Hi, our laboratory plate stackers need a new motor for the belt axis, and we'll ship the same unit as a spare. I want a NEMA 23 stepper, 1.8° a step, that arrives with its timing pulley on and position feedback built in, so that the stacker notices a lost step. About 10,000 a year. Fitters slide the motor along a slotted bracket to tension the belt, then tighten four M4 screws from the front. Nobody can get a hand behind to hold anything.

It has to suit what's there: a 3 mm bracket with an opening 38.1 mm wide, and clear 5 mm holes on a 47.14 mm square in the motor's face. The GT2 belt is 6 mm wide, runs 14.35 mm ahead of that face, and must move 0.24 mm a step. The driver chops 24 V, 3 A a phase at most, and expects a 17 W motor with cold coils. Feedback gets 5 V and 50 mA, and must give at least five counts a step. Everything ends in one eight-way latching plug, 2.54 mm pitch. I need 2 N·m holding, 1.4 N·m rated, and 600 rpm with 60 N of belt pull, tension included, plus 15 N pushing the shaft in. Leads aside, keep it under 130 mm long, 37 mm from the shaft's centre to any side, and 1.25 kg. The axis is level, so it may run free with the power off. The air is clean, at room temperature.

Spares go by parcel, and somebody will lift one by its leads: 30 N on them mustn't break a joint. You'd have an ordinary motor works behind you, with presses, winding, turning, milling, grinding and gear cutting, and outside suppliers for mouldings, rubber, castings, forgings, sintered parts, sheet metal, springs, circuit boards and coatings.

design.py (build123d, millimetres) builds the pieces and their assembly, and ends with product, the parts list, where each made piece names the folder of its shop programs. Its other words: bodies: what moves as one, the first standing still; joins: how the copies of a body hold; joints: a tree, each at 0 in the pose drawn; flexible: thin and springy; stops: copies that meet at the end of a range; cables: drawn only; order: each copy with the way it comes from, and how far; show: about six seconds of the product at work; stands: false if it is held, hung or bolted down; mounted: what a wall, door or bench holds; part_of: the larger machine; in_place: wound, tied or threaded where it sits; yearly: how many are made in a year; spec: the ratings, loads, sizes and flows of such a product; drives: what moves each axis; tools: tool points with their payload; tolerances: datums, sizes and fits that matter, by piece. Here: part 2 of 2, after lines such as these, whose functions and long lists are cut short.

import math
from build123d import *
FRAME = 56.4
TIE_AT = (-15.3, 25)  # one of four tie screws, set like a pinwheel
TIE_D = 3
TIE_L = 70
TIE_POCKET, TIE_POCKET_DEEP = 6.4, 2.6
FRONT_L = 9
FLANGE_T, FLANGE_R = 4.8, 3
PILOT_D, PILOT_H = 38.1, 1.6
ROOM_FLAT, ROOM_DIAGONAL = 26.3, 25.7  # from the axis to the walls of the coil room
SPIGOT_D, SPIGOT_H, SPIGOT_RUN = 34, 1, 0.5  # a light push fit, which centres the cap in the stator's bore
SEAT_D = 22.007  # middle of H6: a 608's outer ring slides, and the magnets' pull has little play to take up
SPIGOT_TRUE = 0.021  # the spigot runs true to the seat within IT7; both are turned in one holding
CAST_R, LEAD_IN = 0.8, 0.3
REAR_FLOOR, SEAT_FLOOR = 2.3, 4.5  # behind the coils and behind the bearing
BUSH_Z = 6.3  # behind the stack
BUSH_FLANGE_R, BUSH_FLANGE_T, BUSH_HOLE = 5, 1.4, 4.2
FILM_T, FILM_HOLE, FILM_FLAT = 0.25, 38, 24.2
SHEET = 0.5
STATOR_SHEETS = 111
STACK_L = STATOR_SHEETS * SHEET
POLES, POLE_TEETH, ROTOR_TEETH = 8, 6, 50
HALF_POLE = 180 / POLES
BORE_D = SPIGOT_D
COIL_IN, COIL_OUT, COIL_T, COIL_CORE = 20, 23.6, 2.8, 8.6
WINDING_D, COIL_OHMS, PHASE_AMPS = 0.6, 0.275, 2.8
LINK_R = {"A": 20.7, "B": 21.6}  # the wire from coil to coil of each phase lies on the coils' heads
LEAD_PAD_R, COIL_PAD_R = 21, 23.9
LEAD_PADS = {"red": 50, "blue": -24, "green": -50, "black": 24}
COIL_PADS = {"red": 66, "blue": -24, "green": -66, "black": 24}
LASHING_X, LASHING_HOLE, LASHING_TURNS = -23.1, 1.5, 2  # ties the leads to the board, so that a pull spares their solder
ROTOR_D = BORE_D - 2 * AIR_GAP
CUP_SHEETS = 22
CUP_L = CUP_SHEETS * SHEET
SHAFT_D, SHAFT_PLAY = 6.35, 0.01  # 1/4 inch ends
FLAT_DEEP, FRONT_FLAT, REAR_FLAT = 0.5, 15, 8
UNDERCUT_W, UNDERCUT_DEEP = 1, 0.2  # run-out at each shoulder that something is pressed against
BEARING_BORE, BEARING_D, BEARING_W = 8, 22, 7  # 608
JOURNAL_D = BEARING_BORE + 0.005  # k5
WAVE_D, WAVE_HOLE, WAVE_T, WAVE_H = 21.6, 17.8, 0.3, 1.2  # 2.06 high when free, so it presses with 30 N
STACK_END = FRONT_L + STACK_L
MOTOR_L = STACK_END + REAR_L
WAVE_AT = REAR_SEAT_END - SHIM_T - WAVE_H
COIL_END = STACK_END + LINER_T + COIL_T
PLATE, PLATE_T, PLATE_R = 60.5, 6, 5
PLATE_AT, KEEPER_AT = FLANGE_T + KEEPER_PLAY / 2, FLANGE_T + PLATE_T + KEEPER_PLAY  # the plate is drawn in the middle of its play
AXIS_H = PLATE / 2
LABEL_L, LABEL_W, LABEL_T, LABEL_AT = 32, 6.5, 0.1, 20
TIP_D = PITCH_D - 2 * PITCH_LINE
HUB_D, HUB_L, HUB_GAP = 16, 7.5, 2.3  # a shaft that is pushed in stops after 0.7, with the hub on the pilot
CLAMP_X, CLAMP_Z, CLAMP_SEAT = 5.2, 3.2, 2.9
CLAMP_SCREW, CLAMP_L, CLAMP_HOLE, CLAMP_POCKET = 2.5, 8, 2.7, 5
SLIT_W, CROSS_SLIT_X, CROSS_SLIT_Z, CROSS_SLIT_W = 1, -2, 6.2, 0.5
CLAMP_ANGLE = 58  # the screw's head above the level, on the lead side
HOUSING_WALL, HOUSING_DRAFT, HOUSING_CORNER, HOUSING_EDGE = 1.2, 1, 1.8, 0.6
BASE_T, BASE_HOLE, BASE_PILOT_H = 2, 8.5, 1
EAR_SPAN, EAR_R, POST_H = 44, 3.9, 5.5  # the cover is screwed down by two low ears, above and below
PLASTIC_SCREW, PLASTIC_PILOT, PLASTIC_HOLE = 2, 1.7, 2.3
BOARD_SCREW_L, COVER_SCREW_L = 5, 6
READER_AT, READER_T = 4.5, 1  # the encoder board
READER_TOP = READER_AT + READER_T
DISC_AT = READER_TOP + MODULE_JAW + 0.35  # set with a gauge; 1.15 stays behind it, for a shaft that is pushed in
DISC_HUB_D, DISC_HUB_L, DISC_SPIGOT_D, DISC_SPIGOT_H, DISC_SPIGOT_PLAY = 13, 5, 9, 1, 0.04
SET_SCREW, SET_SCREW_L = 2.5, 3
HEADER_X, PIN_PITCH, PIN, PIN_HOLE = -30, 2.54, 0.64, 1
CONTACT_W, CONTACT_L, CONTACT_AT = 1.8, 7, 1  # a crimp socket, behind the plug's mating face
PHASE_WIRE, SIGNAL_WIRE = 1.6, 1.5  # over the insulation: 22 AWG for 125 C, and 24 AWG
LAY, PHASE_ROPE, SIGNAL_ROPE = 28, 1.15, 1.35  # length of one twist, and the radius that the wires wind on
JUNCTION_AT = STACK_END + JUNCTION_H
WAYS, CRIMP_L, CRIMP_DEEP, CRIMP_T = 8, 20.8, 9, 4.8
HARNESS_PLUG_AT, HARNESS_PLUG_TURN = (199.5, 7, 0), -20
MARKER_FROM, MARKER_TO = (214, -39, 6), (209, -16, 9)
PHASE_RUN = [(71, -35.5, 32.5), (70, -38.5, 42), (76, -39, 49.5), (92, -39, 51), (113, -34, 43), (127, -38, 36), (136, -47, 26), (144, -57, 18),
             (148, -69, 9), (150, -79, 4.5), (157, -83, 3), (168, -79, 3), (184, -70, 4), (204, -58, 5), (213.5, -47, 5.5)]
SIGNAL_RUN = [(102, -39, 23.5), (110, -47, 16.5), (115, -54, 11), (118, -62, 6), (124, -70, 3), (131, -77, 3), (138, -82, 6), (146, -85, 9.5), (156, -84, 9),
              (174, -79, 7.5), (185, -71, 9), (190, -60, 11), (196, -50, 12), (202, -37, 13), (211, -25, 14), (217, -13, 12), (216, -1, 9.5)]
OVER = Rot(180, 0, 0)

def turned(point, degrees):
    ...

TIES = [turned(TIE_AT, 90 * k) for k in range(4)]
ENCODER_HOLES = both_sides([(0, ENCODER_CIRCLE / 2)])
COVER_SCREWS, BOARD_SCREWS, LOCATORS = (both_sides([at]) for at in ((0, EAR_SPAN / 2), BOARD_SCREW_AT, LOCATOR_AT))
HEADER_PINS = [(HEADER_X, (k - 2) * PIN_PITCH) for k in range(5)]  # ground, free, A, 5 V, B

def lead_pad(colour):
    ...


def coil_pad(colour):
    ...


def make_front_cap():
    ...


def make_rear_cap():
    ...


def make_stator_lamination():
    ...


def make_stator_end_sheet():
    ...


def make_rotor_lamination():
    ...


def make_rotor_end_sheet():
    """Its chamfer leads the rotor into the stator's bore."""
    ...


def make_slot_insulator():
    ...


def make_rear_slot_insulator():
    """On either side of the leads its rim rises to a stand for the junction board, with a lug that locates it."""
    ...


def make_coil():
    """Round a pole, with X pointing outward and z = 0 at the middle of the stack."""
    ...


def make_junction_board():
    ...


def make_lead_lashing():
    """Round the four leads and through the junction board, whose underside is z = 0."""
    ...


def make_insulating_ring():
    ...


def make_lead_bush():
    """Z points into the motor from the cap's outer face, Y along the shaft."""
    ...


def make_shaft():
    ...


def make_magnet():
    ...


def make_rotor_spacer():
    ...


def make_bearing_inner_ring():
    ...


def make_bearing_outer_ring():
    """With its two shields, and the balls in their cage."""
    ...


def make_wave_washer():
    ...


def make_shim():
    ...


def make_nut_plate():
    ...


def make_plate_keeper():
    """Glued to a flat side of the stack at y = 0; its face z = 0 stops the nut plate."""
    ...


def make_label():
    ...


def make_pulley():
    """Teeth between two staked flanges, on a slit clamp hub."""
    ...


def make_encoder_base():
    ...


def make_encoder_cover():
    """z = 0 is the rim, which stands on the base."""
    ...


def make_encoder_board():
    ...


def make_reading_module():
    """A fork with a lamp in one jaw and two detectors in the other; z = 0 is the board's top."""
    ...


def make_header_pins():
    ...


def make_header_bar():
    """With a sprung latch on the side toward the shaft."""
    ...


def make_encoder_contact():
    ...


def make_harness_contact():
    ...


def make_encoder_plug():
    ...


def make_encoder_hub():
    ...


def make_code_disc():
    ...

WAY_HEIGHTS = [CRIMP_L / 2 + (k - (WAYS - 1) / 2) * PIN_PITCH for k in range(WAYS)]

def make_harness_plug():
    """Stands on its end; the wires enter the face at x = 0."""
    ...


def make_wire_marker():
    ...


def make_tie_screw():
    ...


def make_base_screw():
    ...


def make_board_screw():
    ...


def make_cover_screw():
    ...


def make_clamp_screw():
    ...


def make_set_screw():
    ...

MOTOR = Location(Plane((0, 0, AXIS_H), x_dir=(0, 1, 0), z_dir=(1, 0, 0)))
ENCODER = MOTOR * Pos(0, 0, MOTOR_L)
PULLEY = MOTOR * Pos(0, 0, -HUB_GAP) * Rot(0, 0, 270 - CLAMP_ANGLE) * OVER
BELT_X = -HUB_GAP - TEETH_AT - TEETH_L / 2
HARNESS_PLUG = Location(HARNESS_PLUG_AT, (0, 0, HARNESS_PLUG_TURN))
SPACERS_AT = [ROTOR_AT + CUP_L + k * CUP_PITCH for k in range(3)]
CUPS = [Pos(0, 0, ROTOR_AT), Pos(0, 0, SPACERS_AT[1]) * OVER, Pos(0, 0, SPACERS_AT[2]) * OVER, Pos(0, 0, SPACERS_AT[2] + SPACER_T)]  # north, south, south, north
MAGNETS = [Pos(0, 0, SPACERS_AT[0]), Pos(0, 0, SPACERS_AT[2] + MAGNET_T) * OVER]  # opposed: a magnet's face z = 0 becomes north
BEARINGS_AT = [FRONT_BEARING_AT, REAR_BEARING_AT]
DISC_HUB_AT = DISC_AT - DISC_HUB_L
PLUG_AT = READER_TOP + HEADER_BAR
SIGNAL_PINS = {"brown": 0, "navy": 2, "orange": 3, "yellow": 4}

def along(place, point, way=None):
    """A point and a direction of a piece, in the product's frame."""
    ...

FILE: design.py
def strand(run, k, radius):
    """Points along wire k of a twisted bundle of four."""
    centre = Edge.make_spline([Vector(p) for p in run])
    count = round(6 * centre.length / LAY)
    side, points = Vector(1, 0, 0), []
    for i in range(count + 1):
        at, way = centre.position_at(i / count), centre.tangent_at(i / count)
        side = (side - way * side.dot(way)).normalized()
        x, y = turned((radius, 0), 45 + 90 * k + 60 * i)
        outward = side * x + way.cross(side) * y
        points.append((at + outward, way + way.cross(outward) * (2 * math.pi / LAY)))
    return points


def cable(d, finish, points):
    return {"d": d, "finish": finish, "through": [["frame", [round(v, 2) for v in at], [round(v, 3) for v in way.normalized()]] for at, way in points]}


def on_circle(radius, degrees, z, turn):
    """A point of a wire that runs round the motor's axis; degrees from the lead bush."""
    return along(MOTOR, (*turned((-radius, 0), degrees), z), (*turned((0, -turn), degrees), 0))


def phase_lead(colour, k, way):
    """Of the two leads on each side, the lower passes under the other to the farther pad."""
    pad = LEAD_PADS[colour]
    hand, lower = math.copysign(1, pad), abs(pad) > 45
    z = STACK_END + BUSH_Z + (-PHASE_WIRE if lower else PHASE_WIRE) / 2
    y, bend, under_board = -hand * PHASE_WIRE / 2, 3 * PHASE_WIRE, JUNCTION_AT - PHASE_WIRE / 2
    start = [on_circle(LEAD_PAD_R, pad, under_board, -hand), on_circle(LEAD_PAD_R - 0.8, hand * 28, z, -hand)] if lower else [along(MOTOR, (*lead_pad(colour), under_board), (0.6, hand, 0))]
    inside = [*start, along(MOTOR, (LASHING_X + bend, y - hand * bend, z), (0, hand, 0)),
              *[along(MOTOR, (x, y, z), (-1, 0, 0)) for x in (LASHING_X, -FRAME / 2 - BUSH_FLANGE_T)]]
    marker = Vector(MARKER_TO) - Vector(MARKER_FROM)
    run = [*PHASE_RUN, MARKER_FROM, Vector(MARKER_FROM) + marker / 2, MARKER_TO, (208.3, -10, 10.3), (207.5, -4, 12.5)]
    end = along(HARNESS_PLUG, (CONTACT_AT + CONTACT_L - 1 - CRIMP_DEEP, 0, WAY_HEIGHTS[way]), (-1, 0, 0))
    return cable(PHASE_WIRE, f"{WIRE_COLOURS[colour]} plastic", [*inside, *strand(run, k, PHASE_ROPE), end])


def signal_lead(colour, k, way):
    start = along(ENCODER, (*HEADER_PINS[SIGNAL_PINS[colour]], PLUG_AT + CONTACT_AT + CONTACT_L - 1))
    end = along(HARNESS_PLUG, (CONTACT_AT + CONTACT_L - 1 - CRIMP_DEEP, 0, WAY_HEIGHTS[way]), (-1, 0, 0))
    return cable(SIGNAL_WIRE, f"{WIRE_COLOURS[colour]} plastic", [start, *strand(SIGNAL_RUN, k, SIGNAL_ROPE), end])


def winding_link(phase, start, end):
    """The winding wire from a coil to the next of its phase, over the coils' heads."""
    turn, steps = math.copysign(1, end - start), 3
    return cable(WINDING_D, "copper", [on_circle(LINK_R[phase], start + (end - start) * i / steps, COIL_END + WINDING_D / 2, turn) for i in range(steps + 1)])


def winding_end(colour, coil):
    """From the head of the coil at that angle up into its hole in the junction board."""
    turn = math.copysign(1, COIL_PADS[colour] - coil)
    start = on_circle(COIL_OUT - WINDING_D, COIL_PADS[colour] - 10 * turn, COIL_END + WINDING_D / 2, turn)
    return cable(WINDING_D, "copper", [start, along(MOTOR, (*coil_pad(colour), JUNCTION_AT))])


WIRE_COLOURS = {"red": "#c8402e", "blue": "#235a96", "green": "#178a62", "black": "#161616", "brown": "#7a4632", "navy": "#27386e", "orange": "#ee7426", "yellow": "#f4cf2e"}
ALONG, BACK = [1, 0, 0], [-1, 0, 0]
STATOR_STACK = [f"Stator lamination-{k}" for k in range(1, STATOR_SHEETS)] + ["Stator end sheet-1"]
CUP_STACKS = [[f"Rotor lamination-{cup * (CUP_SHEETS - 1) + k}" for k in range(1, CUP_SHEETS)] + [f"Rotor end sheet-{cup + 1}"] for cup in range(4)]
COILS = [f"Coil-{k + 1}" for k in range(POLES)]
SPACERS = [f"Rotor spacer-{k + 1}" for k in range(len(SPACERS_AT))]
LAMINATION = {"material": "electrical steel M400-50A", "finish": "#2f2a2c paint"}
HEADER = "friction-lock pin header 1x5, 2.54 mm pitch, straight"
SIGNAL_PLUG = "crimp plug with locking ramp and contacts, 5 ways, 2.54 mm pitch"
HOST_PLUG = "crimp plug with locking ramp and contacts, 8 ways, 2.54 mm pitch, 4 A"
ENCODER_CONTACTS = [f"Encoder contact-{k + 1}" for k in range(len(SIGNAL_PINS))]
HARNESS_CONTACTS = [f"Harness contact-{k + 1}" for k in range(WAYS)]
BLACK = "#2a2527 paint"


def put(copies, way=None, travel=0):
    return {"put": copies if isinstance(copies, list) else [copies], **({"from": way, "travel": travel} if way else {})}


def stacked(sheets, way):
    return [put(sheets[0]), *(put(sheet, way, 2) for sheet in sheets[1:])]


def own_thread(length):
    return [{"male": True, "d": PLASTIC_SCREW, "pitch": -0.8, "from": [0, 0, 0], "to": [0, 0, -length]}]


def fit(d, z, size, **more):
    """The tolerance of a round face about the shaft's axis."""
    return {"at": [0, 0, z], "d": d, "size": size, **more}


def cap_fits(face, way, *more):
    """A cap seats on the stack at z = face; its spigot points along way (1 or -1)."""
    spigot = fit(SPIGOT_D, face + way * SPIGOT_H / 2, "js6", position=SPIGOT_TRUE)
    seat = fit(SEAT_D, face - way * BEARING_W / 2, "JS6", ra=0.8)
    return {"datums": [[(FRAME / 2 + ROOM_FLAT) / 2, 0, face], seat["at"], [*TIE_AT, face - way]], "features": [spigot, seat, *more]}


if __name__ == "__main__":
    stator_lamination, rotor_lamination, rotor_end_sheet = make_stator_lamination(), make_rotor_lamination(), make_rotor_end_sheet()
    coil, magnet, spacer, keeper = make_coil(), make_magnet(), make_rotor_spacer(), make_plate_keeper()
    inner_ring, outer_ring = make_bearing_inner_ring(), make_bearing_outer_ring()
    tie_screw, base_screw, board_screw, cover_screw = make_tie_screw(), make_base_screw(), make_board_screw(), make_cover_screw()
    encoder_contact, harness_contact = make_encoder_contact(), make_harness_contact()
    assembly = Compound(children=[
        MOTOR * make_front_cap(),  # Front cap-1
        MOTOR * Pos(0, 0, STACK_END) * make_rear_cap(),  # Rear cap-1
        *[MOTOR * Pos(0, 0, FRONT_L + k * SHEET) * stator_lamination for k in range(STATOR_SHEETS - 1)],  # Stator lamination
        MOTOR * Pos(0, 0, STACK_END - SHEET) * make_stator_end_sheet(),  # Stator end sheet-1
        MOTOR * Pos(0, 0, FRONT_L) * OVER * make_slot_insulator(),  # Slot insulator-1
        MOTOR * Pos(0, 0, STACK_END) * make_rear_slot_insulator(),  # Rear slot insulator-1
        *[MOTOR * Rot(0, 0, 2 * HALF_POLE * k) * Pos(COIL_IN, 0, FRONT_L + STACK_L / 2) * coil for k in range(POLES)],  # Coil
        MOTOR * Pos(0, 0, JUNCTION_AT) * make_junction_board(),  # Junction board-1
        MOTOR * Pos(LASHING_X, 0, JUNCTION_AT) * make_lead_lashing(),  # Lead lashing-1
        MOTOR * Pos(0, 0, MOTOR_L - REAR_FLOOR - FILM_T) * make_insulating_ring(),  # Insulating ring-1
        MOTOR * Location(Plane((-FRAME / 2, 0, STACK_END), x_dir=(0, 1, 0), z_dir=(1, 0, 0))) * make_lead_bush(),  # Lead bush-1
        *[MOTOR * Pos(x, y, TIE_POCKET_DEEP) * OVER * tie_screw for x, y in TIES],  # Tie screw
        MOTOR * Pos(0, 0, PLATE_AT) * make_nut_plate(),  # Nut plate-1
        *[MOTOR * Rot(0, 0, turn) * Pos(0, FRAME / 2, KEEPER_AT) * keeper for turn in (0, 180)],  # Plate keeper
        Pos(LABEL_AT + LABEL_L / 2, 0, AXIS_H + FRAME / 2) * make_label(),  # Label-1
        MOTOR * make_shaft(),  # Shaft-1
        *[MOTOR * cup * Pos(0, 0, k * SHEET) * rotor_lamination for cup in CUPS for k in range(CUP_SHEETS - 1)],  # Rotor lamination
        *[MOTOR * cup * Pos(0, 0, CUP_L - SHEET) * rotor_end_sheet for cup in CUPS],  # Rotor end sheet
        *[MOTOR * place * magnet for place in MAGNETS],  # Magnet
        *[MOTOR * Pos(0, 0, z) * spacer for z in SPACERS_AT],  # Rotor spacer
        *[MOTOR * Pos(0, 0, z) * inner_ring for z in BEARINGS_AT],  # Bearing inner ring
        *[MOTOR * Pos(0, 0, z) * outer_ring for z in BEARINGS_AT],  # Bearing outer ring
        MOTOR * Pos(0, 0, WAVE_AT) * make_wave_washer(),  # Wave washer-1
        MOTOR * Pos(0, 0, WAVE_AT + WAVE_H) * make_shim(),  # Shim-1
        PULLEY * make_pulley(),  # Pulley-1
        PULLEY * Location((CLAMP_X, CLAMP_SEAT, CLAMP_Z), (-90, 0, 0)) * make_clamp_screw(),  # Clamp screw-1
        ENCODER * make_encoder_base(),  # Encoder base-1
        *[ENCODER * Pos(x, y, BASE_T) * base_screw for x, y in ENCODER_HOLES],  # Base screw
        ENCODER * Pos(0, 0, DISC_HUB_AT) * make_encoder_hub(),  # Encoder hub-1
        ENCODER * Pos(0, 0, DISC_AT) * make_code_disc(),  # Code disc-1
        ENCODER * Location((SHAFT_D / 2 - FLAT_DEEP + SET_SCREW_L, 0, DISC_HUB_AT + DISC_HUB_L / 2), (0, 90, 0)) * make_set_screw(),  # Set screw-1
        ENCODER * Pos(0, 0, READER_AT) * make_encoder_board(),  # Encoder board-1
        ENCODER * Pos(0, 0, READER_TOP) * make_reading_module(),  # Reading module-1
        ENCODER * Pos(HEADER_X, 0, READER_TOP) * make_header_bar(),  # Header bar-1
        ENCODER * Pos(HEADER_X, 0, READER_TOP) * make_header_pins(),  # Header pins-1
        *[ENCODER * Pos(x, y, READER_TOP) * board_screw for x, y in BOARD_SCREWS],  # Board screw
        ENCODER * Pos(0, 0, BASE_T) * make_encoder_cover(),  # Encoder cover-1
        *[ENCODER * Pos(x, y, POST_H + HOUSING_WALL) * cover_screw for x, y in COVER_SCREWS],  # Cover screw
        ENCODER * Pos(HEADER_X, 0, PLUG_AT) * make_encoder_plug(),  # Encoder plug-1
        *[ENCODER * Pos(*HEADER_PINS[pin], PLUG_AT + CONTACT_AT) * encoder_contact for pin in SIGNAL_PINS.values()],  # Encoder contact
        Location(Plane(MARKER_FROM, z_dir=Vector(MARKER_TO) - Vector(MARKER_FROM))) * make_wire_marker(),  # Wire marker-1
        HARNESS_PLUG * make_harness_plug(),  # Harness plug-1
        *[HARNESS_PLUG * Location((CONTACT_AT - CRIMP_DEEP, 0, z), (0, 90, 0)) * harness_contact for z in WAY_HEIGHTS],  # Harness contact
    ])

product = {
    "name": "NEMA 23 stepper motor with timing pulley, nut plate and encoder",
    "yearly": 10000,
    "part_of": "laboratory plate stacker",
    "stands": False,
    "mounted": ["Front cap-1"],
    "pieces": {
        "Front cap": {"folder": "front_cap", "material": "aluminium A380", "finish": BLACK},
        "Rear cap": {"folder": "rear_cap", "material": "aluminium A380", "finish": BLACK},
        "Stator lamination": {"folder": "stator_lamination", **LAMINATION},
        "Stator end sheet": {"folder": "stator_end_sheet", **LAMINATION},
        "Slot insulator": {"folder": "slot_insulator", "material": "PA6-GF30", "finish": "white plastic"},
        "Rear slot insulator": {"folder": "rear_slot_insulator", "material": "PA6-GF30", "finish": "white plastic"},
        "Coil": {"bought": "enamelled copper winding wire 0.56 mm, class B, 28 turns wound on the pole, 0.275 ohm", "material": "copper", "finish": "copper", "grams": 8.8},
        "Junction board": {"folder": "junction_board", "material": "FR4", "finish": "green plastic"},
        "Lead lashing": {"bought": "braided polyester lacing tape 1.25 x 0.3, 110 N, 150 C", "material": "PET", "finish": "white plastic", "grams": 0.02, "flexible": True},
        "Insulating ring": {"folder": "insulating_ring", "material": "PET", "finish": "white plastic"},
        "Lead bush": {"folder": "lead_bush", "material": "silicone", "finish": "#a88c3c plastic"},
        # Tie, base, clamp and set screws go in with medium thread lock, which is not listed as a join
        "Tie screw": {"bought": "motor tie screw, cross-recessed pan head, M3 x 70, thread 20 long", "material": "steel", "finish": "zinc steel", "grams": 4.2,
                      "threads": [{"male": True, "d": TIE_D, "pitch": 0.5, "from": [0, 0, 20 - TIE_L], "to": [0, 0, -TIE_L]}]},
        "Nut plate": {"folder": "nut_plate", "material": "aluminium A380", "finish": BLACK, "inside": "aluminium"},
        "Plate keeper": {"folder": "plate_keeper", "material": "FR4", "finish": "black plastic"},
        "Label": {"bought": "self-adhesive polyester label 32 x 6.5", "material": "PET", "finish": "white plastic", "grams": 0.03},
        "Shaft": {"folder": "shaft", "material": "stainless steel 303", "finish": "stainless steel"},
        "Rotor lamination": {"folder": "rotor_lamination", "material": "electrical steel M400-50A", "finish": "steel"},
        "Rotor end sheet": {"folder": "rotor_end_sheet", "material": "electrical steel M400-50A", "finish": "steel"},
        "Magnet": {"bought": "ring magnet 32 x 16.2 x 2.4, oriented along its axis, supplied unmagnetised, neodymium N38SH, 150 C", "material": "neodymium magnet", "finish": "nickel", "grams": 10.7},
        "Rotor spacer": {"folder": "rotor_spacer", "material": "aluminium 5052-H32", "finish": "aluminium"},
        "Bearing inner ring": {"bought": "BEARING 608"},
        "Bearing outer ring": {"bought": "BEARING 608"},
        "Wave washer": {"bought": "wave spring washer for bearing 608, 21.6 x 17.8 x 0.3, 30 N", "material": "spring steel", "finish": "bright steel", "grams": 0.28, "flexible": True},
        "Shim": {"bought": "shim ring 15 x 21 x 0.5, steel, DIN 988", "material": "steel", "finish": "bright steel", "grams": 0.67},
        "Pulley": {"bought": "timing pulley GT2, 24 teeth, 6 mm belt, bore 6.35, two flanges, clamp hub", "material": "aluminium 6061-T6", "finish": "#c9b784 anodised aluminium", "grams": 6.7,
                   "threads": [{"male": False, "d": CLAMP_SCREW, "pitch": 0.45, "from": [CLAMP_X, -SLIT_W / 2, CLAMP_Z], "to": [CLAMP_X, -math.sqrt(HUB_D ** 2 / 4 - CLAMP_X ** 2), CLAMP_Z]}]},
        "Clamp screw": {"bought": f"ISO4762 M2.5x{CLAMP_L}", "finish": "blackened steel"},  # class 12.9
        "Encoder base": {"folder": "encoder_base", "material": "PBT-GF30", "finish": "#1e1b1d plastic"},
        "Base screw": {"bought": "ISO7045 M2.5x6"},
        "Encoder hub": {"folder": "encoder_hub", "material": "aluminium 6061-T6", "finish": "aluminium"},
        "Code disc": {"bought": "optical code disc 25.4, 400 lines, photo-patterned polyester film", "material": "PET", "finish": "dark grey plastic", "grams": 0.12},
        "Set screw": {"bought": f"ISO4026 M{SET_SCREW}x{SET_SCREW_L}"},
        "Encoder board": {"folder": "encoder_board", "material": "FR4", "finish": "green plastic"},
        "Reading module": {"bought": "transmissive optical encoder module with locating pins, two channels, 5 V 25 mA", "material": "PC", "finish": "black plastic", "grams": 0.8},
        "Header bar": {"bought": HEADER, "material": "PA6", "finish": "black plastic", "grams": 0.14},
        "Header pins": {"bought": HEADER, "material": "brass, gold flash", "finish": "gold", "grams": 0.2},
        "Board screw": {"bought": "pan head thread-forming screw for plastics 2 x 5", "material": "steel", "finish": "zinc steel", "grams": 0.2, "threads": own_thread(BOARD_SCREW_L)},
        "Encoder cover": {"folder": "encoder_cover", "material": "PBT-GF30", "finish": "#1e1b1d plastic"},
        "Cover screw": {"bought": "pan head thread-forming screw for plastics 2 x 6", "material": "steel", "finish": "zinc steel", "grams": 0.25, "threads": own_thread(COVER_SCREW_L)},
        "Encoder plug": {"bought": SIGNAL_PLUG, "material": "PBT-GF30", "finish": "black plastic", "grams": 0.3},
        "Encoder contact": {"bought": SIGNAL_PLUG, "material": "phosphor bronze", "finish": "gold", "grams": 0.08},
        "Wire marker": {"bought": "heat-shrink marker sleeve 4.8 mm", "material": "polyolefin", "finish": "#e6d8b0 plastic", "grams": 0.15},
        "Harness plug": {"bought": HOST_PLUG, "material": "PA6", "finish": "#f0e2b4 plastic", "grams": 0.9},
        "Harness contact": {"bought": HOST_PLUG, "material": "phosphor bronze", "finish": "gold", "grams": 0.08},
    },
    # These fits keep the air gap: the magnets pull the rotor to one side through all their play. Bore and rotor are gauged as finished stacks.
    "tolerances": {
        "Front cap": cap_fits(FRONT_L, 1, fit(PILOT_D, -PILOT_H / 2, "h8")),
        "Rear cap": cap_fits(0, -1),
        **{sheet: {"features": [fit(BORE_D, SHEET / 2, "H5")]} for sheet in ("Stator lamination", "Stator end sheet")},
        **{sheet: {"features": [fit(ROTOR_D, (SHEET - LEAD_IN) / 2, "h5")]} for sheet in ("Rotor lamination", "Rotor end sheet")},
        "Shaft": {"features": [fit(JOURNAL_D, z + BEARING_W / 2, "js5") for z in BEARINGS_AT]},
    },
    "bodies": {
        "frame": ["Front cap-1"],
        "rotor": ["Shaft-1", *sum(CUP_STACKS, []), "Magnet-1", "Magnet-2", *SPACERS, "Bearing inner ring-1", "Bearing inner ring-2",
                  "Pulley-1", "Clamp screw-1", "Encoder hub-1", "Code disc-1", "Set screw-1"],
        "nut plate": ["Nut plate-1"],
    },
    "joins": [
        *[[a, b, "press"] for stack in (STATOR_STACK, *CUP_STACKS) for a, b in zip(stack, stack[1:])],
        *[[sheet, "Shaft-1", "press"] for sheet in sum(CUP_STACKS, [])[round(UNDERCUT_W / SHEET):]],
        # The glue also fills the 0.1 between each magnet and the cup that follows it
        ["Magnet-1", CUP_STACKS[0][-1], "glue"], ["Magnet-2", CUP_STACKS[2][0], "glue"],
        *[[spacer, sheet, "glue"] for spacer, sheet in zip(SPACERS, (CUP_STACKS[0][-1], CUP_STACKS[1][0], CUP_STACKS[2][0]))],
        ["Bearing inner ring-1", "Shaft-1", "press"], ["Bearing inner ring-2", "Shaft-1", "press"],
        # The wound stator is dipped in varnish, which bonds insulators, coils and board all over
        ["Slot insulator-1", STATOR_STACK[0], "glue"], ["Rear slot insulator-1", STATOR_STACK[-1], "glue"],
        *[[coil, "Rear slot insulator-1", "glue"] for coil in COILS],
        ["Junction board-1", "Rear slot insulator-1", "glue"],
        ["Lead lashing-1", "Junction board-1", "tie"],
        ["Insulating ring-1", "Rear cap-1", "glue"],
        ["Label-1", STATOR_STACK[STATOR_SHEETS // 2], "glue"],
        *[[f"Plate keeper-{k + 1}", STATOR_STACK[9], "glue"] for k in range(2)],
        ["Pulley-1", "Shaft-1", "clamp"],
        ["Code disc-1", "Encoder hub-1", "glue"],
        ["Reading module-1", "Encoder board-1", "solder"], ["Header pins-1", "Encoder board-1", "solder"],
        *[[contact, "Header pins-1", "press"] for contact in ENCODER_CONTACTS],  # spring sockets, which a hand pulls off again
        ["Encoder plug-1", "Header bar-1", "snap"],
    ],
    "joints": [
        {"name": "shaft", "type": "hinge", "on": "frame", "moves": "rotor", "at": [0, 0, AXIS_H], "axis": ALONG},
        {"name": "nut plate", "type": "slide", "on": "frame", "moves": "nut plate", "at": [PLATE_AT, 0, AXIS_H], "axis": ALONG,
         "range": [FLANGE_T - PLATE_AT, KEEPER_AT - PLATE_AT - PLATE_T]},
    ],
    "stops": [
        {"joint": "nut plate", "at": FLANGE_T - PLATE_AT, "between": ["Nut plate-1", "Front cap-1"]},
        {"joint": "nut plate", "at": KEEPER_AT - PLATE_AT - PLATE_T, "between": ["Nut plate-1", "Plate keeper-1"]},
    ],
    # With its iron saturating (M400-50A, stacked to 97%), a pole's flux swings by 0.096 mWb, as a mean over the current's rise:
    # 50 teeth x 112 turns x 0.096 mWb x 2.8 A x 1.41 is 2.1 N m at a standstill, from both phases; one alone holds 1.5.
    # On 24 V the rated torque lasts to 250 rpm; at 600 rpm, 0.48 m/s of belt, 0.8 N m is left for the 0.46 that the belt asks
    "drives": [{"joint": "shaft", "by": ["Coil-1", "Magnet-1"], "rated": 1.4, "peak": 2.0, "speed": 3600, "brake": False}],
    "tools": [{"on": "Pulley-1", "at": [BELT_X, -TIP_D / 2, AXIS_H], "payload_kg": 6}],
    # Rails, all from the host through the harness plug; the host stops the axis by cutting its driver's 24 V.
    #   Phase A, chopped from 24 V, 2.8 A: red lead, junction board, coils 7, 1, 3 and 5, junction board, blue lead.
    #   Phase B, chopped from 24 V, 2.8 A: green lead, junction board, coils 4, 2, 8 and 6, junction board, black lead.
    #   Each coil is wound against the one before it in its phase.
    #   Encoder, 5 V, 25 mA: orange and brown leads; channels A and B go to the host's counter on the dark blue and yellow leads.
    "cables": [
        phase_lead("red", 0, 7), phase_lead("blue", 1, 6), phase_lead("green", 2, 5), phase_lead("black", 3, 4),
        signal_lead("brown", 0, 3), signal_lead("navy", 1, 2), signal_lead("orange", 2, 1), signal_lead("yellow", 3, 0),
        *[winding_link("A", start, start + 90) for start in (90, 180, 270)],
        *[winding_link("B", start, start - 90) for start in (-45, -135, -225)],
        winding_end("red", 90), winding_end("blue", 0), winding_end("green", -45), winding_end("black", 45),
    ],
    "order": [
        # The leads are soldered and lashed to the board on the bench, where both of its sides are open.
        {"group": "leads", "steps": [put("Junction board-1"), {"put": ["Lead lashing-1"], "in_place": "tied"}]},
        {"group": "stator", "steps": [*stacked(STATOR_STACK, ALONG), put("Slot insulator-1", BACK, 30), put("Rear slot insulator-1", ALONG, 30),
                                      {"put": COILS, "in_place": "wound"}, put("@leads", ALONG, 8)]},
        *[{"group": f"cup {k + 1}", "steps": stacked(stack, BACK if k in (1, 2) else ALONG)} for k, stack in enumerate(CUP_STACKS)],
        # The rotor is pressed, ground and washed with its magnets unmagnetised, and then takes its bearings.
        {"group": "rotor", "steps": [put("Shaft-1"), put("@cup 1", ALONG, 80), put(SPACERS[0], ALONG, 70), put("Magnet-1", ALONG, 70), put("@cup 2", ALONG, 70), put(SPACERS[1], ALONG, 55),
                                     put("@cup 3", ALONG, 55), put(SPACERS[2], ALONG, 45), put("Magnet-2", ALONG, 45), put("@cup 4", ALONG, 40),
                                     put(["Bearing inner ring-1", "Bearing outer ring-1"], BACK, 30), put(["Bearing inner ring-2", "Bearing outer ring-2"], ALONG, 25)]},
        {"group": "disc", "steps": [put("Encoder hub-1"), put("Code disc-1", ALONG, 3)]},
        {"group": "reader", "steps": [put("Encoder board-1"), put("Reading module-1", ALONG, 5), put(["Header bar-1", "Header pins-1"], ALONG, 5)]},
        put("Rear cap-1"), put(["Insulating ring-1", "Shim-1", "Lead bush-1"], BACK, 15), put("Wave washer-1", BACK, 15),
        # The rotor goes in between two centres, one of which reaches through the rear cap.
        put("@stator", BACK, 12), put("@rotor", BACK, 90), put("Nut plate-1", BACK, 45), put("Front cap-1", BACK, 35),
        put([f"Tie screw-{k + 1}" for k in range(4)], BACK, 75),
        put("Plate keeper-1", [0, 0, 1], 15), put("Plate keeper-2", [0, 0, -1], 15),
        # The closed motor is magnetised between two opposed coils, one round each magnet, so that both outer cups become north.
        put("Encoder base-1", ALONG, 15), put(["Base screw-1", "Base screw-2"], ALONG, 15),
        put("@disc", ALONG, 10), put("Set screw-1", [0, 1, 0], 15),
        {"put": ["@reader"], "path": [[0, -5, 0], [15, 0, 0]]}, put(["Board screw-1", "Board screw-2"], ALONG, 10),
        put("Encoder cover-1", ALONG, 15), put(["Cover screw-1", "Cover screw-2"], ALONG, 15), put(["Encoder plug-1", *ENCODER_CONTACTS], ALONG, 15),
        put("Pulley-1", BACK, 22), put("Clamp screw-1", [0, *turned((-1, 0), -CLAMP_ANGLE)], 15),
        put("Label-1", [0, 0, 1], 5), put("Wire marker-1", [b - a for a, b in zip(MARKER_FROM, MARKER_TO)], 25),
        put(["Harness plug-1", *HARNESS_CONTACTS], [*turned((-1, 0), HARNESS_PLUG_TURN), 0], 10),
    ],
    "show": [
        {"move": {"nut plate": FLANGE_T - PLATE_AT}, "seconds": 0.8},
        {"move": {"shaft": 90}, "seconds": 0.7},
        {"move": {"shaft": 720}, "seconds": 2},
        {"move": {"shaft": 0}, "seconds": 2},
        {"move": {"nut plate": 0}, "seconds": 0.7},
    ],
    "spec": {"grams": 1090, "volts": 24, "watts": 17, "mates": [["Front cap-1", "NEMA 23"]],
             "loads": [{"on": "Pulley-1", "newtons": 60, "way": [0, 0, -1], "at": [BELT_X, 0, AXIS_H + TIP_D / 2]}, {"on": "Pulley-1", "newtons": 15, "way": ALONG},
                       {"joint": "shaft", "newton_metres": 2}]},
}
